We need a six-axis robot arm that bolts to the bench of an assembly cell and moves parts trays between nests, two at a time. Today an operator does it by hand all shift. Plan on 800 a year, each with its tray hand. It carries 3 kg at the tool flange, hand included, and reaches 642 mm from the waist axis to the wrist centre. The trays are 97 x 130 x 8 mm and weigh up to 0.5 kg loaded. Their nests leave 4 mm free under the edges. The cycle is planned on joint speeds of 250, 187, 250, 412, 412 and 660 degrees a second, from waist to tool roll. The waist has to turn at least 300 degrees in all, the wrist has to pitch 100 degrees either way, and the tool has to roll a full turn either way. It should repeat within ±0.05 mm.

The benches have four M8 threads, 180 mm front to back and 150 mm across. The tool face is ISO 9409-1-31.5-4-M5. Keep arm and hand under 45 kg so two people can lift them on. The controller is a separate cabinet with six 200 V servo outputs, 24 V and 5 V. Air is 6 bar in 4 mm hose. The hall is dry but dusty. If power or air fails, the arm and the trays must stay where they are. After a weekend switched off the arm must still know its position, and changing whatever backs that up mustn't mean unplugging anything.

We're a light-alloy foundry and machine shop. We have no die-casting presses, and the fitters should reach every screw with a straight driver.

# The design

**What 3 kg at 642 mm asks of the joints**

The hand weighs about 1.5 kg and two full trays 1 kg, so the 3 kg rating covers them. The links are 95 mm from waist to shoulder axis, 245 mm of upper arm, and a forearm 270 mm long set off by 135 mm: 95 + 245 + √(270² + 135²) = 642 mm. The flange lies 85 mm further on. Stretched out, the payload alone puts 3 × 9.81 × 0.632 = 18.6 N m on the shoulder. With the links' own weight I estimate 74 N m there, 31 at the elbow, 4.3 at the forearm roll, 4.1 at the wrist pitch and 0.4 at the tool roll. These are to be confirmed on the first arm.

**An elbow that steps aside**

With no offset, the forearm-roll drive would have to start in front of the elbow barrel, which has a 66 mm radius. Motor and gear together are 143 mm long, so 209 of the 302 mm would be gone before the forearm began. With 135 mm of offset the drive lies past the barrel instead.

The upper arm is one-sided. Its beam passes 13 mm outside the forearm covers, so the arm folds beside it. A fork would need a second beam on the side where the elbow barrel already reaches out 92 mm for its motor.

**Gears without backlash, and hollow**

At the flange, 727 mm from the waist, a planetary gear with 3 arcminutes of play would give 0.6 mm. That rules it out against ±0.05 mm, so all six axes have strain-wave gears with crossed roller bearings.

The first four are hollow, and their motors stand beside them on 3GT belts. Waist and shoulder have the same drive: a 400 W motor, 40 to 48 teeth and a size 25 gear at 120:1. The motor could give (1.27 × 1.2 − 0.5) × 120 × 0.95 = 117 N m after seal drag. The gear bears 87, so 87 is the rating.

- Elbow: 150 W, 28 to 40 teeth, size 20 at 100:1. (0.477 × 40/28 − 0.32) × 95 = 34 N m.
- Forearm roll: 100 W, 28 to 40 teeth, size 17 at 50:1, 8.7 N m.
- Wrist pitch and tool roll: 50 W each with flat size 14 gears at 80:1 and 50:1. The gears limit them to 5.4 and 3.7 N m.

The waist is the fastest case for a motor: 250/6 × 120 × 1.2 = 6000 rpm.

**Wires through the middle of the joints**

Loops outside the arm would catch in the cell. The harness and two 4 mm air hoses run through acetal guard tubes in the four hollow gears, the narrowest 15 mm inside. The wires are loose, fine-stranded PTFE, with a 2 mm screened pair for each encoder, tied on each side of a joint. At the waist 290 mm of free length takes 170 degrees, or 586 degrees a metre. One thick jacketed cable would not stand that, and this harness needs a life test.

The harness parts at plugs in the shoulder and elbow, so a belt can be changed without rewiring. From the top of the forearm, the hand's hoses and wires go on in a conduit.

**A wrist that carries its own motor**

Driving the tool roll from the forearm would need bevel gears, with backlash again. I put the motor in the wrist housing, straight into its gear. The housing then reaches 75 mm behind the pitch axis. It turns in a forearm throat that starts at 83 mm, so it passes at every angle. The pitch motor lies across the forearm, with its belt under a side cover. Under the other cover the leads to the last motor lie in a flat coil, so pitching bends them and does not twist them.

**Links from our own foundry**

The seven housings are A356 sand castings in T6, mostly with 6 mm walls, milled where they mate. An upper arm milled from solid would start as a 405 × 176 × 68 mm block of 13 kg. Cast, the beam is an open channel with a section modulus of about 36 000 mm³, so the 217 N m peak torque gives 6 MPa. Twelve M4 screws on a 100 mm circle hold it to its gear. Each carries 217 / 0.05 / 12 = 362 N, against about 600 N of friction at 4 kN preload.

Flat covers are laser-cut sheet on foam gaskets: steel on the base, aluminium on the arm. The forearm covers need depth over belt and coil, so they are moulded in ABS. Their outline is symmetrical, and one mould serves both sides.

**Where the joints end**

Shoulder and elbow stops are urethane buffers that meet cast ribs. On the forearm roll, a dowel in a urethane bush bends before the casting suffers, and is then changed. Tool roll has no hard stop, so only the controller's limits keep the hand from winding up its conduit.

The waist has a bare M10 grade 12.9 screw and a cast lug. Ten millimetres of buffer on each side would cost 5 degrees each way. The 300 degrees asked for would allow that, and even 20 degrees each way, but I kept the range and with it a hard blow. An overrun at full speed brings an estimated 26 kN, against 58 mm² × 0.6 × 1220 MPa = 42 kN to shear the screw. The lug comes near its yield, so both are inspected after such a blow. That is too little for the stop that keeps the arm inside its cell: before release, urethane buffers must be added to take the blow.

**Holding two trays when the air fails**

Suction cups would drop a tray with the supply. Each station instead has a fixed stop and a finger on a twin-rod air slide, both with lips under the tray. The slide clamps with 2 × 50.3 mm² × 0.6 MPa = 60 N. A detented valve with an inlet check valve keeps it shut when power goes, and when air goes until the trapped air has leaked away. The lips reach 3.5 mm below the tray, which leaves 0.5 mm over the nest floor. The robot must be taught to that height with care.

**Building and servicing it**

Motors, gears, belts, bearings, valves and slides are bought. The arm goes together from the pedestal up, each of the first four gears screwed to one link before the two links are joined. The ten screws inside the wrist are reached through the opposite pivot bore before pivot and motor go in. Harnesses follow, then covers, then the hand.

Five 3.6 V cells keep the absolute encoders' counts. They sit behind a lid of their own with two screws. Gauge pins of 5 mm find the axes' origins.

**Against the brief**

- Payload and reach: 642 mm met. 3 kg is not shown yet: at the elbow the estimate leaves under a tenth in hand (31 of 34 N m). That load has to be worked out from the parts' weights before release, and above 34 N m the elbow needs a stronger motor.
- Trays: size and 0.5 kg met; 0.5 mm of free height under the lips. Whether that is enough has to be worked out from the tolerances of hand and nests and the arm's sag. Two at a time needs nests 180 mm apart, centre to centre, which the buyer has still to confirm.
- Speeds: the ratios reach them with the motors at up to 6000 rpm. Whether the elbow motor keeps enough torque there has to be worked out from its torque curve, then tested.
- Travel: pitch ±120, met. The waist turns 340 degrees, met, but a stop that stands such overruns is missed. Its buffers have to be sized from the arm's energy at 250 degrees a second and the motor's push, for a rim that leaves 21 mm beside the shoulder's skirt. They may take 40 of the 340 degrees; whether they can tame an overrun within that is then to be tested. Roll ±360 is met on the bare arm, but missed with the hand on: a full turn would wind the conduit tight round the forearm, the conduit stand can meet the forearm, and a folded arm can bring the hand against shoulder or pedestal, so the cell's program must set narrower limits. For a full turn with the arm unfolded, a rotary feedthrough for air and wires at the tool flange must replace the conduit stand before release, within the 0.5 kg of payload still free. A unit for twelve wires and two air lines has to be found, and a stay from the wrist worked out that keeps its outer ring from turning. If it sets the hand further out, the loads at elbow and wrist pitch must be worked out again.
- Repeatability: to be tested.
- Mass: about 38.5 kg with the hand, met.
- Bench threads (M8, 180 × 150 mm), tool face (four M5 on 31.5 mm), controller (six 200 V outputs, 24 V and 5 V) and air (6 bar, 4 mm hose): met.
- Dust: gaskets, lip seals and V-rings are fitted; to be tested, and no IP rating is claimed.
- Power failure: waist, shoulder, elbow and pitch have brakes. Forearm roll relies on seal drag, 0.27 × 50 = 13.5 N m against 4.3, and tool roll on friction alone. Both are to be tested, and a joint that slips must get a braked motor. On the forearm roll that is about 29 mm longer, with only 18 mm free behind the present one, so the elbow block would have to be deeper.
- Air failure: missed. Valve and lips hold the trays at first. How long the trapped air keeps the clamps shut is to be tested. It leaks away in the end and a tray could then drop, so before release each finger needs a spring that holds it shut without air. With the hand tipped on its side, the spring has to bear a tray's 0.5 × 9.81 = 4.9 N and the finger's own weight. Its force, its anchors and its room over the slide's 20 mm stroke have to be worked out.
- Position after a weekend, and cells changed with every lead in: met.
- Straight drivers: met in this order of assembly, but the four bench bolts and the foot's earth screw lie under the pedestal's rim, with at least 189 mm above their heads, and need a short one.
- 800 a year: 7 × 800 = 5600 castings from sand moulds and 1600 covers from one plastic mould. The methods suit that; the hours in foundry and machine shop are still to be planned. The first shoulder and elbow castings are X-rayed.

The conduit is the other weak spot. I estimate it bends to a 32 mm radius with the pitch at zero and the tool rolled half a turn, where 58 is advised for constant flexing, so it is a wearing part and a miss that stays open. The feedthrough will take the roll off it; the loop that remains must be laid out for 58 mm at every pitch.

The changes due before release are not in the model yet: it still has the waist stop without buffers, the conduit stand instead of a rotary feedthrough, and fingers without springs.

design.py (build123d, millimetres) builds the pieces and their assembly, and ends with product, the parts list, where each made piece names the folder of its shop programs. Part 1 of 5:

FILE: design.py
"""Six-axis bench robot, 3 kg payload and 642 mm reach, with a double tray hand."""

import math
from collections import Counter
from functools import cache
from typing import NamedTuple

from build123d import *


# ---- Axes
SHOULDER_X, SHOULDER_Z = 95, 350
UPPER_ARM, ELBOW_OFFSET, FOREARM, WRIST = 245, 135, 270, 85
POSE = {"J1": 90, "J2": -57, "J3": 147, "J4": 0, "J5": 90, "J6": 0}
# The bare arm's ranges. Hand and conduit leave J5 all of its own; turned by J6, the hand can meet the arm, so the cell sets narrower limits
LIMITS = {"J1": (-170, 170), "J2": (-90, 135), "J3": (-20, 171), "J4": (-160, 160), "J5": (-120, 120), "J6": (-360, 360)}

BENCH_Z = 11.9  # the bench's face, above the tips of the bolts that go into it
AT_BASE = Pos(0, 0, BENCH_Z) * Rot(0, 0, -90)
AT_SHOULDER = AT_BASE * Rot(0, 0, POSE["J1"])
AT_ARM = AT_SHOULDER * Pos(SHOULDER_X, 0, SHOULDER_Z) * Rot(0, POSE["J2"], 0)
AT_ELBOW = AT_ARM * Pos(0, 0, UPPER_ARM) * Rot(0, POSE["J3"] - 90, 0)
AT_FOREARM = AT_ELBOW * Pos(FOREARM, 0, ELBOW_OFFSET) * Rot(POSE["J4"], 0, 0)
AT_WRIST = AT_FOREARM * Rot(0, POSE["J5"], 0)
AT_HAND = AT_WRIST * Pos(WRIST, 0, 0) * Rot(POSE["J6"], 0, 0) * Rot(0, -90, 0)

# ---- Shop practice
DRAFT = math.tan(math.radians(1))
WALL = 6  # castings
CAST_ROOM = 3  # between a raw cast face and what moves past it
LEAD_IN = 0.5
FOAM, PACKING = 1, 0.7  # the covers' gaskets, free and squeezed
SLIP, PRESS = 0.04, 0.06  # on a diameter
RING_GRIP, RING_PLAY = {8: 0.005, 25: 0.01}, 0.02  # fits of a bearing's inner ring on k5, by bore, and of its outer ring in G7
PITCH = {3: 0.5, 4: 0.7, 5: 0.8, 6: 1.0, 8: 1.25, 10: 1.5}
CLEAR = {3: 3.4, 4: 4.5, 5: 5.5, 6: 6.6, 8: 9}
CAP, BUTTON, GRUB = "ISO4762", "ISO7380", "ISO4026"
CUT = Mode.SUBTRACT
X, Y, Z = Vector(1, 0, 0), Vector(0, 1, 0), Vector(0, 0, 1)


def frame(origin, z, x=X):
    return Location(Plane(origin, x_dir=x, z_dir=z))


def level(z):
    return Pos(0, 0, z)


def under(z):
    """A face at height z that looks down."""
    return frame((0, 0, z), -Z)


def polar(r, angle, centre=(0, 0)):
    return (centre[0] + r * math.cos(math.radians(angle)), centre[1] + r * math.sin(math.radians(angle)))


def ring(d, count, start=0):
    return tuple(polar(d / 2, start + 360 * k / count) for k in range(count))


def grid(xs, ys):
    return tuple((x, y) for k, x in enumerate(xs) for y in (ys[::-1] if k % 2 else ys))


def both(v):
    return (-v, v)


class Bolts(NamedTuple):
    """A set of screws. The threads start at face, whose z points to the heads; these bear grip above it."""

    face: Location
    spots: tuple
    d: int
    grip: float
    length: float
    head: str = CAP

    @property
    def thread(self):
        return math.ceil(self.length - self.grip + 1.5 * PITCH[self.d])

    @property
    def drilled(self):
        return self.thread + 3 * PITCH[self.d]

    def at(self, place):
        return self._replace(face=place * self.face)

    def places(self, z=0):
        return [self.face * Pos(x, y, z) for x, y in self.spots]


# ---- Servo motors. The shaft points along +z from the mounting face.
class Motor(NamedTuple):
    name: str
    square: float
    pilot: float
    circle: float
    screw: int
    shaft: float
    shaft_length: float
    stator: float
    brake: float
    amps: float
    encoder: float = 20
    ear: float = 6

    def sockets(self):
        """Heights of the power and the encoder socket, which lie flush in the +y side."""
        return (8 - self.stator, -self.stator - self.brake - self.encoder / 2)


SERVO_400 = Motor("400 W braked servo", 60, 50, 70, 4, 14, 30, 70, 36, 2.6)
SERVO_150 = Motor("150 W braked servo", 40, 30, 46, 3, 8, 25, 67, 29, 1.2, ear=5)
SERVO_100 = SERVO_150._replace(name="100 W servo", stator=56, brake=0, amps=0.9)
SERVO_50B = SERVO_150._replace(name="50 W braked servo", stator=42, amps=0.9)
SERVO_50 = SERVO_50B._replace(name="50 W servo", brake=0)
# Parallel keys as servo shafts have them, by shaft: width, rise above the shaft, and thread and length of the hub's two set screws
KEYS, KEY_MARGIN = {8: (3, 1.2, (3, 5)), 14: (5, 2, (4, 6))}, 4.5

# ---- 3GT toothed belts and their pulleys
BELT_PITCH, BELT_BACK, PITCH_LINE = 3, 1.26, 0.38
GROOVE_R, GROOVE_DEPTH = 1, 1.14  # the 3GT groove as one arc
GUIDE_THICK, GUIDE_RISE = 1, 2.5  # flanges of the motor pulleys
PULLEY_WEB, FLAT = 3, 0.5  # by which a gear's pulley is screwed to its shaft; depth of the flat on the J5 input shaft


class Pulley(NamedTuple):
    name: str
    teeth: int
    bore: float
    toothed: tuple  # along its shaft
    hub: tuple = ()  # diameter, from, to

    @property
    def outside(self):
        return round(self.teeth * BELT_PITCH / math.pi - 2 * PITCH_LINE, 2)


PULLEY_40 = Pulley("Motor pulley 40T", 40, SERVO_400.shaft, (12.5, 26), (30, 4, 11.5))
PULLEY_28 = Pulley("Motor pulley 28T", 28, SERVO_150.shaft, (10.5, 21), (20, 3.5, 9.5))
PULLEY_24 = Pulley("Motor pulley 24T", 24, SERVO_50B.shaft, (17, 24.5), (20, 10, 16))
PULLEY_48 = Pulley("Gear pulley 48T", 48, 38, (-28, -8))
PULLEY_J3 = Pulley("J3 gear pulley 40T", 40, 30, (-22, -5))
PULLEY_J4 = PULLEY_J3._replace(name="J4 gear pulley 40T", bore=28)
PULLEY_J5 = Pulley("J5 gear pulley 24T", 24, 6, (-18, -10.2), (10, -10.2, -9.7))


def centres(small, large, belt_teeth):
    free = (belt_teeth - (small.teeth + large.teeth) / 2) * BELT_PITCH
    return round((free + math.sqrt(free**2 - 2 * ((large.teeth - small.teeth) * BELT_PITCH / math.pi) ** 2)) / 4, 1)


# ---- Belt stages of J1 to J4. z = 0 is the gear's mounting face, +z its output, +x the motor's side.
class Stage(NamedTuple):
    name: str
    flange_d: float
    flange_z: tuple
    circle: float
    screw: tuple  # count, thread, length
    cup: tuple  # outside, inside
    floor: float
    depth: float
    window: float
    plate: float
    plate_screw: tuple  # thread, length
    plate_angles: tuple
    cable_hole: float
    posts: tuple  # where a tie post may stand on the motor plate
    pulley: Pulley
    belt: tuple  # teeth, width
    play: float = SLIP  # of the cup in the link

    def link_bolts(self):
        count, d, length = self.screw
        return Bolts(level(self.flange_z[0]), ring(self.circle, count, 180 / count), d, self.flange_z[1] - self.flange_z[0], length)

    def plate_bolts(self):
        return Bolts(under(-self.depth), tuple(polar(sum(self.cup) / 4, a) for a in self.plate_angles), self.plate_screw[0], self.plate, self.plate_screw[1])


LARGE = Stage("Large", 156, (4, 12), 142, (8, 5, 16), (128, 106), 8, 36, 46, 4, (4, 12), (-75, -42, 42, 75), 32, ((-22, 0),), PULLEY_40, (76, 12), 0.2)
SMALL = Stage("Small", 102, (2, 8), 93, (8, 4, 12), (84, 70), 6, 29, 34, 3, (3, 10), (-130, -55, 55, 130), 24, ((-18, 0), (4, -32)), PULLEY_28, (58, 9))
SEAT_BACK = -8  # the link's wall ends here, behind the gear flange
PLATE_GAP = 14  # lets a motor plate off the harness


# ---- Hollow strain-wave gears with crossed roller bearings
class Gear(NamedTuple):
    name: str
    ratio: int
    d: float
    spline_d: float
    length: float
    bore: float
    cam: float
    pilot: float
    out_circle: float
    in_circle: float
    screw: int
    pulley: Pulley
    stage: Stage
    port: float  # radius of the grease hole in its output face
    in_count: int = 16
    out_count: int = 12
    out_start: float = 0
    race_z: float = 18
    brim: float = 6

    def spline_bolts(self):
        return Bolts(under(0), ring(self.in_circle, self.in_count, 180 / self.in_count), self.screw, self.stage.floor, 4 * self.screw)

    def race_bolts(self):
        grip = self.length - self.race_z
        return Bolts(under(self.length), ring(self.out_circle, self.out_count, self.out_start), self.screw, grip, 5 * math.ceil((grip + 6) / 5))

    def pulley_bolts(self):
        return Bolts(under(self.pulley.toothed[0] + PULLEY_WEB), ring((self.bore + self.pulley.bore) / 2, 6), 3, PULLEY_WEB, 8)

    def pulley_bores(self):
        low, high = self.pulley.toothed
        return [(self.bore - 1, low, low + PULLEY_WEB), (self.pulley.bore, low + PULLEY_WEB, high)]

    def motor_place(self):
        return Pos(centres(self.stage.pulley, self.pulley, self.stage.belt[0]), 0, -self.stage.depth - self.stage.plate)

    def flange_steps(self):
        s = self.stage
        return ([(s.cup[0] - s.play, -s.depth, s.flange_z[0]), (s.flange_d, *s.flange_z)],
                [(s.cup[1], -s.depth, -s.floor), (self.pilot, -s.floor, 0), (self.spline_d + 4, 0, s.flange_z[1])])

    def tube_neck(self):
        """The guard tube's seat in the flexspline, between its barb and its collar."""
        return (self.bore - 1.5 + PRESS, self.length - self.brim, self.length)

    def tube_steps(self):
        d, barb, _ = self.tube_neck()
        low, top = -self.stage.depth - self.stage.plate - 1, self.length + 2
        return [(self.bore - 2, low, barb - 3.5), (d + 0.6, barb - 0.5, self.length), (self.bore + 1, self.length, top)], [(self.bore - 4, low, top)]


GEAR_25 = Gear("Gear 25", 120, 110, 88, 40, 29, 61, 64, 100, 77, 4, PULLEY_48, LARGE, 21)
GEAR_20 = Gear("Gear 20", 100, 90, 72, 36, 21, 49, 50, 82, 62, 3, PULLEY_J3, SMALL, 19, out_start=15)
GEAR_17 = Gear("Gear 17", 50, 80, 62, 35, 19, 41, 45, 74, 54, 3, PULLEY_J4, SMALL, 17)
TUBE_ROOM = 4  # on the diameter, round a gear's bore where a link covers its output
REGISTER = 3  # depth of the recess that centres a gear's output in its link

# ---- Flat size 14 strain-wave gears of J5 and J6
FLAT_D, FLAT_BODY, FLAT_LENGTH, FLAT_OUTPUT, FLAT_CAM = 55, 22, 25, 31, 29.5
FLAT_RATIO = {"J5": 80, "J6": 50}
FLAT_BOLTS = Bolts(under(0), ring(49, 4), 3, 6, 12)
FLAT_OUT_BOLTS = Bolts(level(FLAT_LENGTH), ring(14, 6), 3, 6, 10)
FLAT_PIN_HOLES = ring(25, 2, 90)  # in the output face of the J6 gear
DRIVE_DOWEL, DRIVE_DOWELS = (3, 8), FLAT_PIN_HOLES[:1]  # the gear's pilot centres the tool flange; one dowel clocks it and carries the torque of J6
O_RING, O_RING_GROOVE = (38, 1), (1.4, 0.75)  # bore and cord; width and depth
CAM_HUB, CAM_END = (17, 4, 9), 15

# Where each gear sits in the link before it, and its output in the link after it
J1_IN = level(199)
J1_OUT = J1_IN * Rot(0, 0, 150)
J2_Y, J3_Y, J4_X, J5_Y, J6_X = 53, 58, 26, 52, 44
J2_IN, J2_OUT = frame((SHOULDER_X, J2_Y, SHOULDER_Z), Y) * Rot(0, 0, 150), frame((0, J2_Y, 0), Y, -Z)
J3_IN, J3_OUT = frame((0, J3_Y, 0), Y, -Z), frame((0, J3_Y, UPPER_ARM), Y, Z)
J4_IN, J4_OUT = frame((J4_X, 0, ELBOW_OFFSET), X, -Z), frame((J4_X - FOREARM, 0, 0), X, Y) * Rot(0, 0, 60)
J5_IN = J5_OUT = frame((0, J5_Y, 0), -Y, -X)
J6_IN = frame((J6_X, 0, 0), X, Y)

# Posts that the harness is tied to
POST_AF, POST_WAIST, POST_LONG, POST_MIDDLE, POST_SHORT = 7, 100, 70, 50, 15
STUD = {3: 4.5, 4: 6, 10: 20}  # length by thread
NIPPLES, GREASE_HOLE = {4: (5, 5, 4), 6: (7, 3, 6)}, 3.3  # funnel nipples by thread: across flats, height, stud
GREASE_WELL, GREASE_RIB = (10, 6), 10  # the sunk seat of a nipple, and the rib that leads from it to the gear
RELIEF_PLUG = (4, 4)  # thread and length; it is taken out while a wrist gear is greased
ORIGIN_PIN = (5, 8)  # the gauge pin that finds the origin of each axis, and the depth of its blind H7 holes


def stud(face, *spots, d=4):
    return Bolts(face, spots, d, 0, STUD[d])


def nipple(face, spot=(0, 0), d=4):
    return Bolts(face, (spot,), d, 0, NIPPLES[d][2])


def relief(face, spot=(0, 0)):
    return Bolts(face, (spot,), RELIEF_PLUG[0], 0, RELIEF_PLUG[1])


def grease_port(place, gear):
    """The grease hole in a gear's output face; z points into the link."""
    return place * Pos(gear.port, 0, gear.length)


# ---- Buffered stops of J2 to J4
class Stop(NamedTuple):
    """A sector block about the +x of its foot, whose z is the joint's axis."""

    name: str
    foot: Location
    radii: tuple
    half: float  # degrees
    height: float
    screws: Bolts  # from the foot
    buffer: tuple = ()  # diameter, length, height and radius of its axis
    rib: float = 0  # thickness of the cast rib that a buffer meets; the two of J2 run together into one lug

    def end(self, side):
        return Rot(0, 0, side * self.half)

    def buffer_seats(self):
        return [stud(self.end(side) * frame((self.buffer[3], 0, self.buffer[2]), side * Y), (0, 0)) for side in both(1)]


def through_flange(stage, foot):
    """Two of a gear flange's screws, longer by the foot that they hold."""
    b = stage.link_bolts()
    return Bolts(level(-b.grip), (b.spots[0], b.spots[-1]), b.d, b.grip + foot, b.length + foot)


SEAM_Y, SEAM_GAP = 66, 1  # between the upper arm and its neighbours
J2_STOP = Stop("J2 stop block", J2_IN * level(LARGE.flange_z[1]) * Rot(0, 0, 180), (58, 77), 34, 21, through_flange(LARGE, 9), (16, 20, 14, 67.5), 22)
J3_STOP = Stop("J3 stop block", frame((0, SEAM_Y, 0), Y, Z), (50.5, 61.5), 32, 17, Bolts(Pos(), tuple(polar(56, a) for a in both(14)), 5, 17, 25), (12, 15, 11, 54.5), 14)
J4_STOP = Stop("J4 stop block", J4_IN * level(SMALL.flange_z[1]), (41, 51), 29, 22, through_flange(SMALL, 8))
ROLL_TOOTH, ROLL_BUFFER = 17, (10, 10)  # width of the J4 block's tooth; diameter and length of the bush that meets it
STOP_MARGIN = 3  # degrees beyond the controller's limits
RIB_ROOT, RIB_FILLET = 10, 5  # behind the gear, a rib runs further in and joins the gear's seat with its whole thickness
RIB_Y = J2_Y + LARGE.flange_z[1] + LARGE.screw[1] + CAST_ROOM  # the ribs pass over the heads of the gear flange's screws

# V-rings of type L close the seams of J2 and J3; their lips run on the upper arm's faced rims
V_RING, V_RING_BORES = (6.5, 3.4, 6, 8), {"J2": LARGE.flange_d, "J3": 125}  # radial section; width of the body, at the bore, and fitted
V_RING_ROOM = (7, V_RING[3] - SEAM_GAP)  # width and depth

# ---- Pedestal; +x is its front
FOOT_THICK, FOOT_HALF, FOOT_SIDE, FOOT_CORNER = 19, 103, 112, ((103, 80), (92, 94))
FOOT_BOLTS, FOOT_SEAT, FOOT_PAD, FOOT_PAD_D = grid(both(90), both(75)), 16.5, (105, 92), 63
FOOT_PINS, FOOT_PIN_D = grid((64,), both(89)), 6
FOOT_EARTH = Bolts(level(FOOT_SEAT), ((-80, 91),), 4, 1, 8, BUTTON)
COLUMN_D, RIM_D, RIM_Z, PEDESTAL_TOP = 184, 256, 215, 235
SKIRT_D, STEP_TOP = 214, 241  # the rim rises in a step to the shoulder's skirt
REAR_X, REAR_HALF, REAR_WINDOW = -118, 57, (44, 30, 212)  # the window's half width, sill and head
BOTTOM_PLATE_D, BOTTOM_HOLE_D, BOTTOM_RECESS, FLOOR_Z, SHEET = 174, 146, 5.5, 14, 2
BOTTOM_BOLTS = Bolts(under(BOTTOM_RECESS), ring(160, 4, 45), 4, SHEET + PACKING, 10, BUTTON)
WAIST_STOP_R = 118  # the stop pin shears at 42 kN; an overrun at full speed brings up to 26 kN, or 130 MPa on its thread
WAIST_STOPS = stud(level(PEDESTAL_TOP), *(polar(WAIST_STOP_R, a) for a in (0, 50, 80, 110, 140, -140, -110, -80, -50)), d=10)
RIM_USER_BOLTS = stud(WAIST_STOPS.face, *(polar(WAIST_STOP_R, a) for a in (89, 95)))  # for a bracket of the cell builder's
STEP_DIMPLE = Rot(0, 0, 128) * frame((SKIRT_D / 2, 0, (PEDESTAL_TOP + STEP_TOP) / 2), X, Y)
J1_ORIGIN = (-113, 0)  # the gauge pin goes through the shoulder's lug into the rim at J1 = 0
REAR = frame((REAR_X, 0, 0), -X, -Y)
REAR_SCREW_Y = 50.5
REAR_BOLTS = Bolts(REAR, grid(both(REAR_SCREW_Y), (30, 146)), 4, SHEET + PACKING, 10, BUTTON)
REAR_COVER, REAR_BAR = (112, 22, 154), (151, 164)  # the bar lies behind the seam of cover and connector box
FLANGE_EARTH = {GEAR_25: Bolts(under(-LARGE.depth), (polar(sum(LARGE.cup) / 4, 150),), 4, 1, 8),
                GEAR_20: Bolts(under(-SMALL.depth), (polar(sum(SMALL.cup) / 4, 180),), 3, 1, 8)}
RIM_POSTS = stud(under(-LARGE.depth), *(polar(sum(LARGE.cup) / 4, a) for a in (180, 120)))  # J1 takes the first and J2 the second
BOX_FLANGE, BOX_DEPTH, BOX_HALF, BOX_Z, BOX_SLOPE, BOX_WALL = 4, 56, 46, (157, 224), 35, 4
BOX_BOLTS = Bolts(REAR, grid(both(REAR_SCREW_Y), (166, 216)), 4, BOX_FLANGE + PACKING, 12)
BOX_SPOT, BOX_PROUD = 8, 1.5  # spot faces of its screws: diameter and depth
BOX_EARTH, BOX_BOSS = Bolts(under(12), ((0, -211),), 4, 1, 8), 11  # inside, under its roof
BOX_FACE = Pos(0, BOX_Z[0], BOX_FLANGE) * Rot(90 - BOX_SLOPE, 0, 0)  # the sloping underside; its y runs up the slope
SOCKET_SPOTS, SOCKET_BODY, SOCKET_FLANGE = grid(both(21), (32,)), (24, 38), (38, 52, 3)
SOCKET_BOLTS = Bolts(Pos(), grid(both(15.5), both(17)), 3, SOCKET_FLANGE[2], 8, BUTTON)
CODING, CODING_RIB = {"Power": -8, "Signal": 4}, (3, 1.5)  # where a rib stands on one side of each socket; its width and height
# Crimp housings that latch into the sockets from behind: middle, width and length, depth. The 24 V of the brakes has its own
MODULES = {"Power": {"near": ((5.5, -7.5), (7.4, 19.4), 6.2), "far": ((-5.5, 0), (7.4, 31.4), 6.2), "brakes": ((5.5, 10), (7.4, 13.4), 6.2)},
           "Signal": {"signals": ((0, 0), (5.5, 36.3), 6.2)}}
AIR_SPOTS, UNION_THREAD = grid(both(18), (38,)), 10
BOARD, BOARD_Z, BOARD_LIFT = (82, 104, 1.6), 97, 20  # its cells face the rear cover
CELL_WINDOW, LID_LAP, LID_EAR = (58, 92), 3, 24
LID_BOLTS = Bolts(REAR, grid(both(REAR_SCREW_Y), (BOARD_Z,)), 4, 2 * (SHEET + PACKING), 12, BUTTON)
BOARD_HOLES = grid(both(36), both(47))
CELL_SPOTS, HOLDER_HOLE = [(-1, 18.2 * k) for k in range(-2, 3)], (2.6, 23.2, 6)  # AA holders; diameter and offset of their two rivet holes

# ---- Shoulder
SKIRT_Z, SHOULDER_FOOT, SHOULDER_FLOOR = (STEP_TOP + SEAM_GAP, 272), PEDESTAL_TOP + SEAM_GAP, 251
J1_BOSS_D = GEAR_25.d + 8
SHOULDER_SIDE, COVER_THICK = -134, 3
SHOULDER_ROWS = ((-140, 78, (6, 280), 10), (-60, 81, (-34, 290), 28), (0, 83, (-40, 290), 30), (51, 82, (-38, 290), 29))  # y, barrel radius, heel centre and radius
SHOULDER_KNOTS = ((0, 0.89), (1, 0.3), (1, 0.3), (1, 0.3))  # edge and share of it at which the barrel runs out into the flank
COLLAR = ((81, 2), (88, 42))  # radius and y at both ends of its flare
FACET = ((156, SHOULDER_SIDE), (175, -103))  # keeps the shoulder and its cover within 210 mm of J1
WAIST_LUG = (RIM_D / 2, 18, 30)  # reach, width, height; it meets the stop pin 1.7 degrees beyond the limits of J1
LUG_BRACE = (44, PEDESTAL_TOP + WAIST_STOPS.d + CAST_ROOM)  # above the pin's head the lug is wider: width and underside
SHOULDER_BOLTS = Bolts(frame((0, SHOULDER_SIDE, 0), -Y), (*(polar(71, a, (SHOULDER_X, SHOULDER_Z)) for a in (162, 100, 40, -40, -88)), (4, 279)), 4, COVER_THICK + PACKING, 10, BUTTON)
SHOULDER_POST = stud(level(SHOULDER_FLOOR), (-12, -64))
SHOULDER_USER_BOLTS = stud(Pos(SHOULDER_X, -75, SHOULDER_Z) * Rot(0, 9, 0) * level(81), *grid(both(6), (0,)))._replace(length=5)  # for a cable bracket
SHOULDER_USER_DEPTH = 14  # of the pad that takes these threads
# J1 is greased from the back of the skirt, by a way along a rib, a cross hole and a groove in the gear's seat
J1_PORT, J1_GROOVE = grease_port(J1_OUT, GEAR_25) * Rot(0, 0, 60), (34, 4, 2)  # length, width, depth
J1_SEAT, J1_WELL = (90, 0, 12), 12  # the nipple's seat from the port, and its diameter
J1_NIPPLE, J1_CROSS_HOLE = nipple(J1_PORT * frame(J1_SEAT, X, Y), d=6), J1_PORT * Pos(J1_GROOVE[0], 0)
J1_WAY = J1_SEAT[0] - J1_GROOVE[0] + 2
EAR_R, EAR_THICK = 7, 12  # of the ears that guide the gauge pin
J2_ORIGIN = (96, -45)  # radius of the pin's holes, and the angle of J2 at which they are in line
J2_EAR = Pos(SHOULDER_X, 0, SHOULDER_Z) * Rot(0, J2_ORIGIN[1], 0) * frame((0, SEAM_Y, J2_ORIGIN[0]), Y, -Z)
DIMPLE = (3, 1)  # datum marks
SKIRT_DIMPLE = Rot(0, 0, 100) * frame((SKIRT_D / 2, 0, 255), X, Y)

# ---- Upper arm; z runs from J2 to J3
ARM_IN, ARM_OUT, BEAM_IN, BEAM_HALF = SEAM_Y + SEAM_GAP, 135, 88, 42
HUBS = ((0, 88, 57, GEAR_25, J2_Y), (UPPER_ARM, 72, 43, GEAR_20, J3_Y))  # place, radius at the seam and at the crown
HUB_WEBS = ((114, ARM_OUT), (103, 110))  # join each gear seat to its dome
CHANNEL, CHANNEL_FLOOR, CABLE_SLOT = (60, 66, 190), 95, 15  # width, from, to
ARM_COVER, ARM_ROWS = (80, 60, 209), [67 + 34 * k for k in range(5)]
ARM_BOLTS = Bolts(frame((0, ARM_OUT - SHEET, 0), Y, -X), (*grid((-35.5,), ARM_ROWS[:1] + ARM_ROWS[2:]), *grid((35.5,), ARM_ROWS[::-1])), 4, SHEET + PACKING, 8)
HUB_BOLTS = Bolts(level(GEAR_25.length - GEAR_25.brim), ring(GEAR_25.out_circle, 12, 15), 4, 43, 50)
CLIP_BORE, CLIP_WIDTH, CLIP_EYE = 11.5, 10, (11.5, 0, 6.5)
CLIP_BOLTS = Bolts(frame((0, 105, 0), Y, -X), grid((-CLIP_EYE[0],), (106, 150)), 4, 2, 8)
ARM_EARTH = CLIP_BOLTS._replace(spots=((18, 165),), grip=1)
CROWN = frame((0, ARM_OUT, 0), Y, -X)
HUB_NIPPLES = [nipple(CROWN * level(-GREASE_WELL[1]), (0, z)) for z in (-GEAR_25.port, UPPER_ARM + GEAR_20.port)]
HUB_PLUGS = Bolts(CROWN * level(-2.5), ((0, 28), (0, UPPER_ARM - 9)), 4, 0, 6, BUTTON)
HUB_DIMPLES = (*grid((-47, -13, 13, 47), (0,)), *grid((37, 13, -13, -37), (UPPER_ARM,)))
ARM_LUG, ARM_LUG_TOP = ((36, 165), (59, 186), (50, 206), (24, 186)), 96
J3_ORIGIN = frame((49, ARM_IN, 186), -Y)  # the gauge pin goes through the lug into the elbow's ear at J3 = 0
J2_ORIGIN_BOSS = frame((0, ARM_IN, J2_ORIGIN[0]), -Y, -Z)
HUB_MARK = Rot(0, -4, 0) * frame((HUBS[0][1] - 0.6, 81, 0), X, Y)
USER_SEATS, USER_SEAT = [frame((BEAM_HALF - 1, 118, z), X, Z) for z in (88, 180)], (24, 10)  # for the cell builder's cable brackets
USER_BOLTS = stud(Pos(), *grid(both(7), (0,)))._replace(length=5)

# ---- Elbow block; its origin is on J3, x runs along J4
BARREL_D, BARREL_END, ELBOW_COLLAR = 132, -92, (72, 40, 56)  # collar: radius, flare from, to
ELBOW_BOX, ELBOW_TOP, ELBOW_HALF, ELBOW_KNEE = (-100, 35), 191, 65.5, 58
NOSE_D, NOSE_END = 110, 57
ELBOW_SIDE, ELBOW_SIDE_SILL = -63, 80
ROUND_BOLTS = Bolts(frame((0, BARREL_END, 0), -Y), ring(118, 4, 35), 4, COVER_THICK + PACKING, 10, BUTTON)
PLUG_SPOT, PLUG_D = (26, 31), 8
SIDE_BOLTS = Bolts(frame((-32.5, ELBOW_SIDE, 134), -Y), grid(both(58), both(44)), 4, SHEET + PACKING, 8, BUTTON)
SIDE_COVER, SIDE_WINDOW = (130, 104), (94, 80)
BACK_BOLTS = Bolts(frame((ELBOW_BOX[0], 0, 124), -X, -Y), grid(both(54), both(26)), 4, SHEET + PACKING, 8, BUTTON)
BACK_COVER, BACK_WINDOW = (120, 122), (90, 106)
J3_EAR = frame((J3_ORIGIN.position.Z - UPPER_ARM, SEAM_Y, -J3_ORIGIN.position.X), Y)
J4_ORIGIN_R = 62  # the gauge pin goes through the forearm's ear into a boss under the nose at J4 = 0
J4_ORIGIN_BOSS = frame((NOSE_END, 0, ELBOW_OFFSET - J4_ORIGIN_R), X, Z)

# ---- Forearm; its origin is the wrist centre
ROOT_X, ROOT_WALL = NOSE_END + SEAM_GAP - FOREARM, 13
FOREARM_SIDE, CHEEK_IN, THROAT = 54, 37.5, -83
FOREARM_OUTLINE = (-206, 56, 32, 43, 51, 8, 16)  # rear x and half height, front x and half height, nose, rear and front corner radii
FOREARM_ROOM, MOTOR_WINDOW, MOTOR_SEAT = (-89, 41), (-172, 22), 45
CHEEK_POCKET = (-76, -46, 62, 10)
COVER_RIM, COVER_FACE = (-186, 54, 31.5, 42.5, 50.5, 20, 16), (-178, 43, 17, 31, 26, 12, 10)
COVER_DEPTH, COVER_WALL, COVER_SEAT = 20, 2.5, 2.5
COVER_SPOTS = ((-196, 47), (-84, 44.5), (43, 0), (-84, -44.5), (-196, -47))
COVER_BOLTS = [Bolts(frame((0, side * FOREARM_SIDE, 0), side * Y), COVER_SPOTS, 3, COVER_SEAT + PACKING, 8) for side in both(1)]
J5_BELT = (100, 6)
J5_MOTOR = frame((-centres(PULLEY_24, PULLEY_J5, J5_BELT[0]), MOTOR_SEAT, 0), Y)
J5_PLATE, J5_POST = (-60, 22, 66, 3), (-52, -9)
J5_PLATE_BOLTS = Bolts(Pos(), grid((-28, 12), both(27.5)), 3, J5_PLATE[3], 8)
CAP_D, CAP_THICK = 72, 3
CHEEK_BOLTS = [Bolts(frame((0, side * FOREARM_SIDE, 0), side * Y), ring(64, 4, 45), 3, CAP_THICK, 10, head) for side, head in ((-1, BUTTON), (1, CAP))]
CHEEK_POST = stud(frame((0, -FOREARM_SIDE, 0), -Y), (-83, -20))
CHEEK_EARTH = CHEEK_POST._replace(spots=((-83, 7),), grip=1, length=8)
ROOT_FACE = frame((ROOT_X, 0, 0), -X, Z)
ROOT_STOP = ROOT_FACE * Pos(sum(J4_STOP.radii) / 2, 0)
J4_EAR = ROOT_FACE * Pos(-J4_ORIGIN_R, 0)
# J4 is greased from above, by a way down the root wall and a cross hole to the gear's port
J4_PORT, J4_CROSS_HOLE = grease_port(J4_OUT, GEAR_17), 4
J4_NIPPLE = nipple(Pos(J4_PORT.position.X + J4_CROSS_HOLE, J4_PORT.position.Y, 51))
J4_WAY = J4_NIPPLE.face.position.Z - J4_PORT.position.Z + 2
J5_ORIGIN = (-44, 36)  # the gauge pin goes through the cheek into the wrist at J5 = 0; a plug shuts each of the two holes
ORIGIN_PLUG_STEPS = [(ORIGIN_PIN[0] + PRESS, -6, 0), (7, 0, 1)], []
WRIST_STOP_R, DOWEL, WRIST_SLOT = 34, (6, 22), (7, 3.6)  # the dowel goes in flush with the cheek, and the bearing cap traps it
PAD, PAD_TOP, PAD_WINDOW = (-166, -84, 58), 57, (-134, -92, 38)
SERVICE_TAB_X, CONDUIT_Z, TAB_WIDTH, BRACKET, BEND_R = -154, 95, 38, 3, 3
SERVICE_BOLTS = Bolts(level(PAD_TOP), grid((-140, -98), both(24)), 3, BRACKET + PACKING, 10, BUTTON)
SERVICE_AIR, SERVICE_SOCKET = grid((-102,), both(9.5)), (-124, 0)
GLAND_THREAD, GLAND_STUD, GLAND_D, GLAND_HEIGHT, GLAND_NUT = 20, 10, 28, 22, (24, 3)
CONDUIT_BORE, CONDUIT_D = 12, 16

# ---- Wrist housing; x runs along J6
WRIST_R, WRIST_END, WRIST_HALF, WRIST_SIDE, WRIST_WALL = 75, 57, 46, 35, 5
WRIST_WINDOW, WRIST_COVER = (-34, 41.5, 28), (-42, 45, 46)
WRIST_BOLTS = Bolts(level(WRIST_HALF), grid((-36, 38), both(18.5)), 3, SHEET + PACKING, 8, BUTTON)
LABEL_FIELD, LABEL_DEPTH = (-3, 30, 22), 0.5  # sunk in the cover: from, to, width
COVER_USER_BOLTS = Bolts(level(SHEET - LABEL_DEPTH), grid((25,), both(5.5)), 3, 0, 4, BUTTON)  # blank two threads for a cable clip
GUN_HOLE = 5
GREASE_CAP_STEPS = [(GUN_HOLE + PRESS, -3, 0), (GUN_HOLE + 2, 0, 1)], []  # shuts the gun's way to the J6 nipple
WRIST_EARTH, WRIST_LEDGE = Bolts(level(39), ((-28, -8),), 3, 1, 6, BUTTON), (-42, -23.5, -13, -3, 30)
WRIST_USER_BOLTS = stud(WRIST_BOLTS.face, *grid((50.5,), both(18.5)), d=3)
J6_ORIGIN = frame((WRIST_END, ORIGIN_PIN[0], -40.5), X, Y)  # a gauge pin here touches one in the tool flange's rim at J6 = 0
WRIST_WEB, WEB_SPOT = 22.5, 32  # inner face of the wall that the J5 gear drives
J5_OUT_BOLTS = FLAT_OUT_BOLTS._replace(spots=ring(25, 10), grip=J5_Y - FLAT_LENGTH - WRIST_WEB, length=8, head=BUTTON)
PIVOT, PIVOT_SEAT, PIVOT_PAD = frame((0, -WRIST_SIDE, 0), -Y), 32, 78
PIVOT_JOURNAL, PIVOT_BORE = (25 + RING_GRIP[25], 9, 16), (18, -4, 16)  # the journal is ground
PIVOT_STEPS = [(PIVOT_SEAT - SLIP, -4, 0), (49, 0, 4), (28, 4, 9), PIVOT_JOURNAL], [PIVOT_BORE]
PIVOT_BOLTS = Bolts(Pos(), ring(41, 4, 45), 3, 4, 10)
# The cable drum lines the pivot. The leads to J6 are tied to its horn and coil round it, so that J5 bends them and does not twist them
DRUM_D, DRUM_COLLAR, DRUM_TOP = 26, 18, 35
DRUM_STEPS = [(PIVOT_BORE[0] + 0.09, PIVOT_BORE[1] - 1, PIVOT_BORE[2]), (DRUM_D, PIVOT_BORE[2], DRUM_TOP)], [(16, PIVOT_BORE[1] - 1, DRUM_TOP)]
DRUM, DRUM_EYE, DRUM_EYE_D = PIVOT * Rot(0, 0, 25), Rot(0, 0, -25) * frame((DRUM_D / 2, 0, 25), X, Y), 4
WAVE_WASHER = (32.5, 36.5, 0.3, 1)  # bore, outside, strip, fitted height; the pivot bearing's outer ring floats against it
CAP_SHOULDER = PIVOT_JOURNAL[2] + WAVE_WASHER[3]
BEARING_CAP_STEPS = [(FLAT_D - SLIP, 8, 19), (CAP_D, 19, 19 + CAP_THICK)], [(37 + RING_PLAY, 8, CAP_SHOULDER), (32, CAP_SHOULDER, 19 + CAP_THICK)]
# The J5 input: the end screw clamps pulley, inner rings and spacer against the shaft's collar, on which the lip seal runs
INPUT_BEARING, COLLAR_BEARING, INPUT_SPACER, INPUT_SEAL = (8, 16, 5), (8, 14, 4), (8.05, 10, 1), (10, 14, 3)  # bore, outside, width
INPUT_BEARING_Z = PULLEY_J5.hub[2]
INPUT_SPACER_Z = INPUT_BEARING_Z + INPUT_BEARING[2]
COLLAR_BEARING_Z = INPUT_SPACER_Z + INPUT_SPACER[2]
BLOCK_NOSE, DRAW = CAM_HUB[1] - 0.4, 0.5  # the shaft's steps end so much short of pulley and washer
INPUT_JOURNAL = (8 + RING_GRIP[8], INPUT_BEARING_Z + DRAW, COLLAR_BEARING_Z + COLLAR_BEARING[2])  # ground
SEAL_LAND = (INPUT_SEAL[0], INPUT_JOURNAL[2], CAM_HUB[1])  # ground
BLOCK_RIB = (13, INPUT_SPACER_Z + 0.1, COLLAR_BEARING_Z - 0.1)  # narrower than the spacer, so that the balls carry none of the clamping
BLOCK_STEPS = ([(22, INPUT_BEARING_Z, -5), (CAP_D, -5, -2), (FLAT_D - SLIP, -2, 0), (22, 0, BLOCK_NOSE)],
               [(INPUT_BEARING[1] + RING_PLAY, INPUT_BEARING_Z, BLOCK_RIB[1]), BLOCK_RIB, (COLLAR_BEARING[1] + RING_PLAY, BLOCK_RIB[2], BLOCK_NOSE)])
BLOCK_BOLTS = FLAT_BOLTS._replace(grip=5, length=10)
J5_NIPPLE, J5_RELIEF = (hole(under(-BLOCK_BOLTS.grip), (x, 0)) for hole, x in zip((nipple, relief), both(15.5)))
END_WASHER, END_SEAT = (3.2, 9, 0.8), -15.5
END_BOLT = Bolts(under(END_SEAT + DRAW), ((0, 0),), 3, END_WASHER[2] + DRAW, 8, BUTTON)
J5_PULLEY_BORES = [(END_WASHER[1] + 1, PULLEY_J5.toothed[0], END_SEAT), (PULLEY_J5.bore - 2 * FLAT, END_SEAT, PULLEY_J5.hub[1]),
                   (PULLEY_J5.bore + 0.2, *PULLEY_J5.hub[1:])]
INPUT_SHAFT_STEPS = [(PULLEY_J5.bore - 0.02, END_SEAT + DRAW, INPUT_JOURNAL[1]), INPUT_JOURNAL, SEAL_LAND, (7.99, CAM_HUB[1], CAM_END)], []
INPUT_KEY, INPUT_KEY_LENGTH = frame((0, SERVO_50.shaft / 2 + KEYS[8][1] - KEYS[8][0], 9), Y, Z), 8  # the floor of its seat
CUP_D, CUP_FLANGE, CUP_CORNER, CUP_FLOOR = 61, 4, 6, 11
J6_NIPPLE = nipple(frame((6, 28.5, -6.5), Y))  # under the wrist cover; it feeds the gear through the motor's pilot bore
GREASE_CAP_HOLE = (GUN_HOLE, [tuple((J6_IN * J6_NIPPLE.face).position)[:2]])
J6_OUTLET = Rot(0, 0, 180) * J6_NIPPLE.face  # opposite, on through a rib to a plug in the wrist's back
J6_RELIEF = relief(J6_IN * J6_OUTLET * level(WRIST_HALF - 2 - J6_NIPPLE.face.position.Y))
CUP_BOLTS = Bolts(level(WRIST_END - J6_X), grid(both(27), both(28)), 4, CUP_FLANGE, 12)
# Tool flange: ISO 9409-1-31.5-4-M5
FLANGE_TOP = WRIST - J6_X
FLANGE_STEPS = [(40, FLAT_LENGTH - 2, FLANGE_TOP)], [(FLAT_OUTPUT, FLAT_LENGTH - 2, FLAT_LENGTH), (8, FLAT_LENGTH, FLAT_LENGTH + 6), (20, FLAT_LENGTH + 6, FLANGE_TOP)]
FLANGE_CIRCLE, FLANGE_PIN = 31.5, (5, 10)
FLANGE_ORIGIN, FLANGE_ORIGIN_DEPTH = frame((-FLANGE_STEPS[0][0][0] / 2, 0, FLANGE_TOP - 9), -X, Y), 7

# ---- Tray hand; its origin is the middle of the tool flange, z points up to the wrist
FLANGE_IN_HAND = under(FLANGE_TOP)
HAND_PLATE, HAND_SPACER = (60, 310, 5), (8, 4.5, 11)
HAND_TOP, FLANGE_WELL = 3, 42  # the top plate is so much thicker, and the tool flange lies in a well
DECK, LOWER_Z = level(HAND_TOP), -HAND_PLATE[2] - HAND_SPACER[2]  # the upper faces of the two plates
TOP_WINDOW, LOWER_WINDOW, KEY_HOLE = (-12, 12, 104, 145, 6), (34, 84, 8), 44
HAND_BOLTS = Bolts(under(0), ring(FLANGE_CIRCLE, 4, 45), 5, HAND_PLATE[2], 12)
PILOT_HOLE = 12
PILOT_STEPS = [(PILOT_HOLE + 0.04, -HAND_PLATE[2], 0), (20 - SLIP, 0, 5)], []  # centres the hand in the tool flange
# A tray of 97 x 130 x 8 lies on the lips of stop and finger, between the pad's end keepers. It is clamped 2.5 mm before the slide is home.
# The open lips clear it by 4.7 a side, and the cell's nests leave 4 mm free under its edges
STATIONS, TRAY_PAD, TRAY_PAD_R = both(90), (104, 146, 8), 20
PAD_Z = -2 * (HAND_PLATE[2] + HAND_SPACER[2]) - TRAY_PAD[2]
NEST_LENGTH, NEST_DEPTH = 134, 2.5
LIP_REACH, LIP_THICK, LIP_GAP, LIP_BEVEL = 4, 3, 8.5, (1, 30)  # each edge of a lip is bevelled by so much, at this angle
NEST_Z = PAD_Z + NEST_DEPTH
JAW_Z = NEST_Z - LIP_GAP - LIP_THICK
PAD_BOLTS = Bolts(under(-HAND_PLATE[2]), grid(both(22), both(56)), 4, 30, 35, BUTTON)
TRAY_STOP, TRAY_STOP_FACE = (10, 22, NEST_Z - JAW_Z), frame((-42, 0, JAW_Z), -X, -Y)  # thickness, width, height
TRAY_STOP_BOLTS = Bolts(frame((0, TRAY_STOP[2], TRAY_STOP[0] / 2), Y), grid(both(6), (0,)), 3, TRAY_PAD[2] - NEST_DEPTH, 12)
SLIDE_BODY, SLIDE_END, SLIDE_STROKE = (-16, 46, 42, 15), 6, 20
SLIDE_BORE, SLIDE_ROD, SLIDE_PISTON = 10, 6, (2, 10)
SLIDE_Z = -HAND_PLATE[2] - SLIDE_BODY[3] / 2
AIR_PORT = Bolts(Pos(), ((0, 0),), 5, 0, 3.5)  # M5 ports of valves and slides
SLIDE_PORTS = {port: frame((x, SLIDE_BODY[2] / 2, LOWER_Z + HAND_SPACER[2] / 2), Y, branch) for port, x, branch in (("clamp", 36, X + 3 * Z), ("open", -8, -X))}
THROTTLE, THROTTLE_STEM, THROTTLE_MOUTH = (9, 3, 13), 6, frame((11, 0, 8), X, Y)  # the elbow of a speed controller: diameter, from, to
PUSH_FITTING = (8, 7)  # across flats, length
REED_SOCKET = frame((SLIDE_BODY[0], 0, LOWER_Z + HAND_SPACER[2] / 2), -X, Y)
SLIDE_BOLTS = Bolts(level(-HAND_PLATE[2]), ((0, 0), (22, 0)), 3, 4.5, 10)
TRAY_SENSOR, SENSOR_SPOT, SENSOR_NOSE, SENSOR_EYE = (30, 16, 10), (0, -54), (11, 15), 8
SENSOR_BOLTS = Bolts(under(0), grid(both(11.5), (0,)), 3, HAND_PLATE[2], 10, BUTTON)
SENSOR_LEAD = frame((-TRAY_SENSOR[0] / 2, 5, 5), -X, Z)
FINGER_X, FINGER = SLIDE_BODY[1] + SLIDE_END + 0.5, (5, 30, 43.5)
FINGER_BOLTS = Bolts(frame((FINGER_X, 0, JAW_Z), X, Y), grid(both(11), (SLIDE_Z - JAW_Z,)), 3, FINGER[0], 10)
# The two valves lie on their sides, one on the other, with their lamps to the front and their outlets toward their own stations
VALVE, VALVE_Y, VALVE_COIL, VALVE_LENS = (26, 52, 10), -105, 13, (6, 0, 2)
VALVE_PORTS = {"supply": frame((-VALVE[0] / 2, 0, 0), -X, Y), "clamp": frame((-6.5, -VALVE[1] / 2, 0), -Y), "open": frame((6.5, -VALVE[1] / 2, 0), -Y)}
VALVE_LAMP, VALVE_SOCKET = frame((VALVE[0] / 2, 0, 0), X, Y), frame((-VALVE[0] / 2, (VALVE[1] - VALVE_COIL) / 2, 0), -X, Y)
VALVE_BOLTS = Bolts(DECK * Pos(0, VALVE_Y), grid((6,), both(18)), 3, 2 * VALVE[2], 25)
TIE_HOLE, TIE_HOLES = 5, {"clamp": (12, -149), "open": (-24, -135), "near": (-24, -14), "far": (-24, 48)}  # the hoses are tied to the top plate's edge through these
# The conduit ends on an outrigger of the top plate, 96 to the side of J6: stand, gland and conduit pass beside the forearm when J5 tips the hand back
STAND = Pos(0, -134) * Rot(0, 0, 15)  # the outrigger's root and slant
STAND_WIDTH, STAND_GLAND, STAND_POST, STAND_TIP = 34, 147, 182, 9
STAND_BLOCK, STAND_SLOT = (112, 128, 25), (40, 170, 14)  # from, to, and height or width; the hand's lines lie in the slot
SHELF = STAND * DECK * level(STAND_BLOCK[2])
STAND_BOLTS = Bolts(Pos(), grid((sum(STAND_BLOCK[:2]) / 2,), both(12)), 3, STAND_BLOCK[2] + BRACKET, 35)
POST_BOLT, POST_STUD = Bolts(Pos(), ((STAND_POST, 0),), 3, BRACKET, 8, BUTTON), stud(STAND * DECK, (STAND_POST, 0), d=3)


# ---- Features
def rod(place, d, z0, z1, mode=Mode.ADD):
    add(place * Solid.make_cylinder(d / 2, z1 - z0, Plane.XY.offset(z0)), mode=mode)


def rods(places, d, z0, z1, mode=Mode.ADD):
    add([p * Solid.make_cylinder(d / 2, z1 - z0, Plane.XY.offset(z0)) for p in places], mode=mode)


def pad(sketch, z0, z1, place=Pos(), mode=Mode.ADD):
    """Extrudes a sketch from z0 to z1 of place."""
    add([place * level(z0) * Solid.extrude(face, Z * (z1 - z0)) for face in sketch.faces()], mode=mode)


def oblong(x0, x1, y0, y1, r=0):
    with BuildSketch() as sketch:
        with Locations(((x0 + x1) / 2, (y0 + y1) / 2)):
            Rectangle(x1 - x0, y1 - y0)
        if r:
            fillet(sketch.vertices(), r)
    return sketch.sketch


def centred(w, h, r=0):
    return oblong(-w / 2, w / 2, -h / 2, h / 2, r)


def outline(*points):
    return Face(Wire.make_polygon(points))


def spun(points, place=Pos(), mode=Mode.ADD):
    """Revolves (radius, z) points about the z of place."""
    add(place * Solid.revolve(Plane.XZ * outline(*points), 360, Axis.Z), mode=mode)

def step_line(steps, side):
    """(radius, z) along steps of (diameter, from, to), with a lead-in at each sharp edge; side is 1 outside and -1 in a bore."""
    points = []
    for k, (d, z0, z1) in enumerate(steps):
        for z, way, other in ((z0, 1, k - 1), (z1, -1, k + 1)):
            drop = side * (d - steps[other][0]) / 2 if 0 <= other < len(steps) else 1.5
            c = min(LEAD_IN, drop / 3, (z1 - z0) / 5)
            points += [(d / 2 - side * c, z), (d / 2, z + way * c)][::way] if c > 0 else [(d / 2, z)]
    return points


def turned(outside, inside):
    spun(step_line(outside, 1) + (step_line(inside, -1)[::-1] if inside else [(0, outside[-1][2]), (0, outside[0][1])]))


def tapped(*sets):
    for b in sets:
        r, core = b.d / 2, (b.d - PITCH[b.d]) / 2
        point = core * math.tan(math.radians(20))
        hole = Solid.revolve(Plane.XZ * outline((0, 0), (r, 0), (r, -b.thread), (core, -b.thread), (core, -b.drilled), (0, -b.drilled - point)), 360, Axis.Z)
        add([p * hole for p in b.places()], mode=CUT)


def cleared(*sets, sink=0):
    for b in sets:
        rods(b.places(), CLEAR[b.d], 0, b.grip, CUT)
        if sink:
            rods(b.places(), 2 * b.d, b.grip, b.grip + sink, CUT)


def spots(points, place=Pos()):
    return [place * Pos(x, y) for x, y in points]


def dimples(places):
    rods(places, DIMPLE[0], -DIMPLE[1], 1, CUT)


def ear(place, length, thickness, stock):
    """An ear behind the face place, round about its origin; it widens along x into its casting."""
    shape = Face(hull((0, 0), EAR_R, (length, 0), EAR_R + 2))
    extrude(place * level(stock) * shape, thickness + stock, dir=-Plane(place).z_dir)


def origin_hole(place, depth=ORIGIN_PIN[1]):
    rod(place, ORIGIN_PIN[0], -depth, 0, CUT)


def slot(length, width):
    with BuildSketch() as sketch:
        SlotOverall(length, width)
    return sketch.sketch


def roof(z, way):
    """What lies beyond a face at z that falls away by the draft on both sides of y = 0; way is 1 above it and -1 below."""
    return outline((-200, z - way * 200 * DRAFT), (0, z), (200, z - way * 200 * DRAFT), (200, z + way * 30), (-200, z + way * 30))


ALONG_X, ALONG_Y = frame((0, 0, 0), X, Y), frame((0, 0, 0), Y, -X)  # sketches in (y, z) and (-x, z)
SIDE_VIEW = frame((0, 0, 0), -Y)  # sketches in (x, z)


def seams(part, first, second):
    """The edges of part where the skins of two bodies meet."""
    return [e for e in part.edges() if all(body.shell().distance_to(e @ 0.4) < 1e-3 for body in (first, second))]


def seat(place, d, depth):
    """A bore with a lead-in, down from the face place."""
    spun([(0, 0), (d / 2 + LEAD_IN, 0), (d / 2, -LEAD_IN), (d / 2, -depth), (0, -depth)], place, CUT)


def flange_room(place, stage, stock):
    """The cored opening for a gear flange."""
    rod(place, stage.cup[0] - 2 * stock, SEAT_BACK - 2, 50)
    rod(place, stage.flange_d + 1 - 2 * stock, stage.flange_z[0] + stock, 50)


def flange_seat(place, stage):
    seat(place * level(stage.flange_z[0]), stage.cup[0], 2)
    tapped(stage.link_bolts().at(place))


def output_seat(place, gear):
    seat(place * under(gear.length - REGISTER), gear.d, REGISTER)


# ---- Castings. A skin is the outer body and a room is what the core forms; stock is what the mill takes off.
@cache
def pedestal_skin(stock=0):
    (x0, y0), (x1, y1) = FOOT_CORNER
    with BuildPart() as foot:
        with BuildSketch(Plane.XY.offset(-stock)):
            with BuildLine():
                for s in both(1):
                    Polyline((s * x1, -y1), (s * x0, -y0), (s * x0, y0), (s * x1, y1))
                    ThreePointArc((x1, s * y1), (0, s * FOOT_SIDE), (-x1, s * y1))
            make_face()
            add(oblong(REAR_X - 20, 0, -REAR_HALF - 7, REAR_HALF + 7))
        extrude(amount=FOOT_THICK + stock + 1)
        pad(roof(FOOT_THICK, 1), -200, 200, ALONG_X, CUT)
    with BuildPart() as column:
        with BuildSketch(Plane.XY.offset(5)) as plan:
            Circle(COLUMN_D / 2)
            add(oblong(REAR_X - 10, 0, -REAR_HALF, REAR_HALF, 3))
            fillet([v for v in plan.vertices() if abs(abs(v.Y) - REAR_HALF) < 0.01 and v.X > -COLUMN_D / 2], 12)
        extrude(amount=PEDESTAL_TOP - 10)
    with BuildPart() as rim:
        rod(Pos(), RIM_D, RIM_Z - 1, PEDESTAL_TOP + stock)
        pad(oblong(REAR_X - 10, 0, -REAR_HALF - 0.5, REAR_HALF + 0.5), RIM_Z - 1, PEDESTAL_TOP + stock)
        pad(roof(RIM_Z, -1), -200, 200, ALONG_X, CUT)
        rod(Pos(), SKIRT_D + 2 * stock, PEDESTAL_TOP, STEP_TOP + stock)
    with BuildPart() as skin:
        add([foot.part, column.part])
        fillet(seams(skin.part, foot.part, column.part), 6)
        add(rim.part)
        split(bisect_by=Plane.YZ.offset(REAR_X - stock))
        fillet([e for e in seams(skin.part, rim.part, column.part) if e.center().X > 0], 5)
    return skin.part


@cache
def pedestal_room(stock=0):
    half, sill, head = REAR_WINDOW
    bore, deck = COLUMN_D - 2 * WALL, J1_IN.position.Z + SEAT_BACK
    with BuildPart() as room:
        pad(oblong(REAR_X + 10, -40, -half, half), FLOOR_Z, head + 12)
        rod(Pos(), bore + 2, deck, PEDESTAL_TOP, CUT)
        pad(oblong(REAR_X + 14, -40, WALL - REAR_HALF, REAR_HALF - WALL, 4), FLOOR_Z, deck)
        spun([(0, FLOOR_Z), (bore / 2 - 3, FLOOR_Z), (bore / 2, FLOOR_Z + 3), (bore / 2, deck - 3), (bore / 2 - 3, deck), (0, deck)])
        rod(Pos(), BOTTOM_HOLE_D, -15, 20)
        pad(oblong(0, bore / 2 - 4.5, -32.5, 32.5, 8), -15, 20)  # lets the J1 motor in
        for low, high in ((sill, REAR_BAR[0]), (REAR_BAR[1], head)):
            pad(oblong(-half, half, low, high, 4), -12, 15, REAR)
        flange_room(J1_IN, LARGE, stock)
    return room.part


def make_pedestal():
    with BuildPart() as part:
        add(pedestal_skin())
        add(pedestal_room(), mode=CUT)
        rod(Pos(), BOTTOM_PLATE_D + 2, 0, BOTTOM_RECESS, CUT)
        rods(spots(grid(both(FOOT_PAD[0]), both(FOOT_PAD[1]))), FOOT_PAD_D, FOOT_SEAT, FOOT_SEAT + 10, CUT)
        rods(spots(FOOT_BOLTS), CLEAR[8], 0, FOOT_THICK, CUT)
        rods(spots(FOOT_PINS), FOOT_PIN_D, 0, FOOT_THICK, CUT)
        rods(spots(FOOT_EARTH.spots), FOOT_EARTH.d, 0, FOOT_THICK, CUT)
        rods(WAIST_STOPS.places(), WAIST_STOPS.d, RIM_Z - PEDESTAL_TOP - 1, 0, CUT)
        origin_hole(Pos(*J1_ORIGIN, PEDESTAL_TOP))
        dimples([STEP_DIMPLE])
        flange_seat(J1_IN, LARGE)
        tapped(BOTTOM_BOLTS, REAR_BOLTS, LID_BOLTS, BOX_BOLTS, RIM_USER_BOLTS)
    return part.part


def hull(a, ra, b, rb, *knots):
    """The taut outline round two circles; a knot divides one of its edges."""
    way = math.degrees(math.atan2(b[1] - a[1], b[0] - a[0]))
    turn = math.degrees(math.acos((ra - rb) / math.dist(a, b)))
    p, q = [polar(ra, way + t, a) for t in (turn, 180, -turn)], [polar(rb, way + t, b) for t in (-turn, 0, turn)]
    edges = [Edge.make_three_point_arc(*p), Edge.make_line(p[2], q[0]), Edge.make_three_point_arc(*q), Edge.make_line(q[2], p[0])]
    for k, share in knots:
        edges[k:k + 1] = edges[k].trim(0, share), edges[k].trim(share, 1)
    return Wire(edges)


def shoulder_body(wall):
    (x0, y0), (x1, y1) = FACET
    rows = [(min(y, SHOULDER_ROWS[-1][0] - wall), *rest) for y, *rest in SHOULDER_ROWS]
    sections = [frame((0, y, 0), -Y) * hull((SHOULDER_X, SHOULDER_Z), r - wall, heel, heel_r - wall, knot) for (y, r, heel, heel_r), knot in zip(rows, SHOULDER_KNOTS)]
    with BuildPart() as body:
        add(Solid.make_loft(sections, ruled=True))
        split(bisect_by=Plane((x0, y0, 0), z_dir=(y0 - y1, x1 - x0, 0)).offset(wall))
    return body.part


J2_AXIS = frame((SHOULDER_X, 0, SHOULDER_Z), Y)


@cache
def shoulder_skin(stock=0):
    (r0, y0), (r1, y1) = COLLAR
    reach, width, height = WAIST_LUG
    with BuildPart() as skin:
        spun([(0, SKIRT_Z[0] - stock), (SKIRT_D / 2, SKIRT_Z[0] - stock), (SKIRT_D / 2, SKIRT_Z[1]), (0, SKIRT_Z[1] + 6)], Rot(0, 0, 200))
        fillet(skin.edges().filter_by(GeomType.CIRCLE).sort_by(Axis.Z)[-1], 3)
        rod(J2_AXIS, 2 * HUBS[0][1] + 4, SEAM_Y - 2, 200, CUT)  # clears the upper arm's hub
        pad(oblong(1 - reach, 0, *both(width / 2), 2), SHOULDER_FOOT - stock, SHOULDER_FOOT + height - 1)
        rod(Pos(), SKIRT_D + 2 * (SEAM_GAP - stock), 0, SKIRT_Z[0] - stock, CUT)
        rod(Pos(), J1_BOSS_D + 2 * stock, SHOULDER_FOOT - stock, SKIRT_Z[0])
        extrude(Plane.XZ * oblong(-reach, 0, LUG_BRACE[1], SHOULDER_FOOT + height), LUG_BRACE[0] / 2, both=True, taper=1.5)
        ear(J2_EAR, 14, EAR_THICK, stock)
        add(shoulder_body(0))
        spun([(0, y0), (r0, y0), (r1, y1), (r1, SEAM_Y + stock), (0, SEAM_Y + stock)], J2_AXIS)
        split(bisect_by=Plane((0, SHOULDER_SIDE - stock, 0), z_dir=Y))
    return skin.part


@cache
def shoulder_room(stock=0):
    with BuildPart() as room:
        rod(Pos(), SKIRT_D - 2 * WALL - 2, SKIRT_Z[0] + WALL, SKIRT_Z[1] - WALL + 1.5)
        fillet(room.edges().filter_by(GeomType.CIRCLE), 4)
        rod(J2_AXIS, 2 * (HUBS[0][1] + WALL) + 4, J2_Y + SEAT_BACK - 3, 200, CUT)
        rod(Pos(), J1_BOSS_D, 0, SHOULDER_FLOOR, CUT)
        rod(J1_NIPPLE.face, J1_WELL, -J1_WAY - 5, 0, CUT)
        rod(J1_NIPPLE.face, J1_WELL + 6, -WALL, 10, CUT)
        rods(SHOULDER_POST.places(), 20, -20, 0, CUT)
        add(shoulder_body(WALL).split(Plane.XY.offset(SKIRT_Z[1])))
        rods(SHOULDER_BOLTS.places(), 12, -16, 10, CUT)
        pad(slot(24, 12), -SHOULDER_USER_DEPTH, 0, SHOULDER_USER_BOLTS.face, CUT)
        pad(oblong(-45, 70, -70, 36, 20), SHOULDER_FLOOR + 10, SKIRT_Z[1] + 18)
        rod(Pos(), GEAR_25.bore + TUBE_ROOM, SHOULDER_FOOT - 15, SKIRT_Z[1])
        flange_room(J2_IN, LARGE, stock)
    return room.part


def j1_groove():
    length, width, _ = J1_GROOVE
    return J1_PORT * Pos(length / 2, 0) * slot(length + width, width).face()


def make_shoulder():
    with BuildPart() as part:
        add(shoulder_skin())
        add(shoulder_room(), mode=CUT)
        output_seat(J1_OUT, GEAR_25)
        flange_seat(J2_IN, LARGE)
        rod(J2_AXIS, V_RING_BORES["J2"] + 2 * V_RING_ROOM[0], SEAM_Y - V_RING_ROOM[1], SEAM_Y, CUT)
        tapped(GEAR_25.race_bolts().at(J1_OUT), SHOULDER_BOLTS, SHOULDER_USER_BOLTS, J1_NIPPLE)
        rods(SHOULDER_POST.places(), SHOULDER_POST.d, SKIRT_Z[0] - SHOULDER_FLOOR, 0, CUT)
        extrude(j1_groove(), J1_GROOVE[2], dir=Z, mode=CUT)
        rod(J1_CROSS_HOLE, GREASE_HOLE, 0, J1_SEAT[2], CUT)
        rod(J1_NIPPLE.face, J1_NIPPLE.d - PITCH[J1_NIPPLE.d], -J1_WAY, 0, CUT)
        rod(J1_NIPPLE.face, J1_WELL, 0, 30, CUT)
        rod(Pos(*J1_ORIGIN, SHOULDER_FOOT), ORIGIN_PIN[0], 0, WAIST_LUG[2], CUT)
        origin_hole(J2_EAR, EAR_THICK)
        dimples([SKIRT_DIMPLE])
    return part.part


def dome(z, rim, crown, wall=0, start=ARM_IN):
    """A hub of the upper arm."""
    with BuildPart() as hub:
        with BuildSketch(Plane.XY.offset(z)):
            with BuildLine():
                shoulder, top = (rim - wall - 0.3, ARM_IN + 12), (crown - wall / 2, ARM_OUT - wall)
                Polyline(top, (0, top[1]), (0, start), (rim - wall, start), shoulder)
                TangentArc(shoulder, top, tangent=(-0.12, 1))
            make_face()
        revolve(axis=Axis((0, 0, z), Y))
    return hub.part
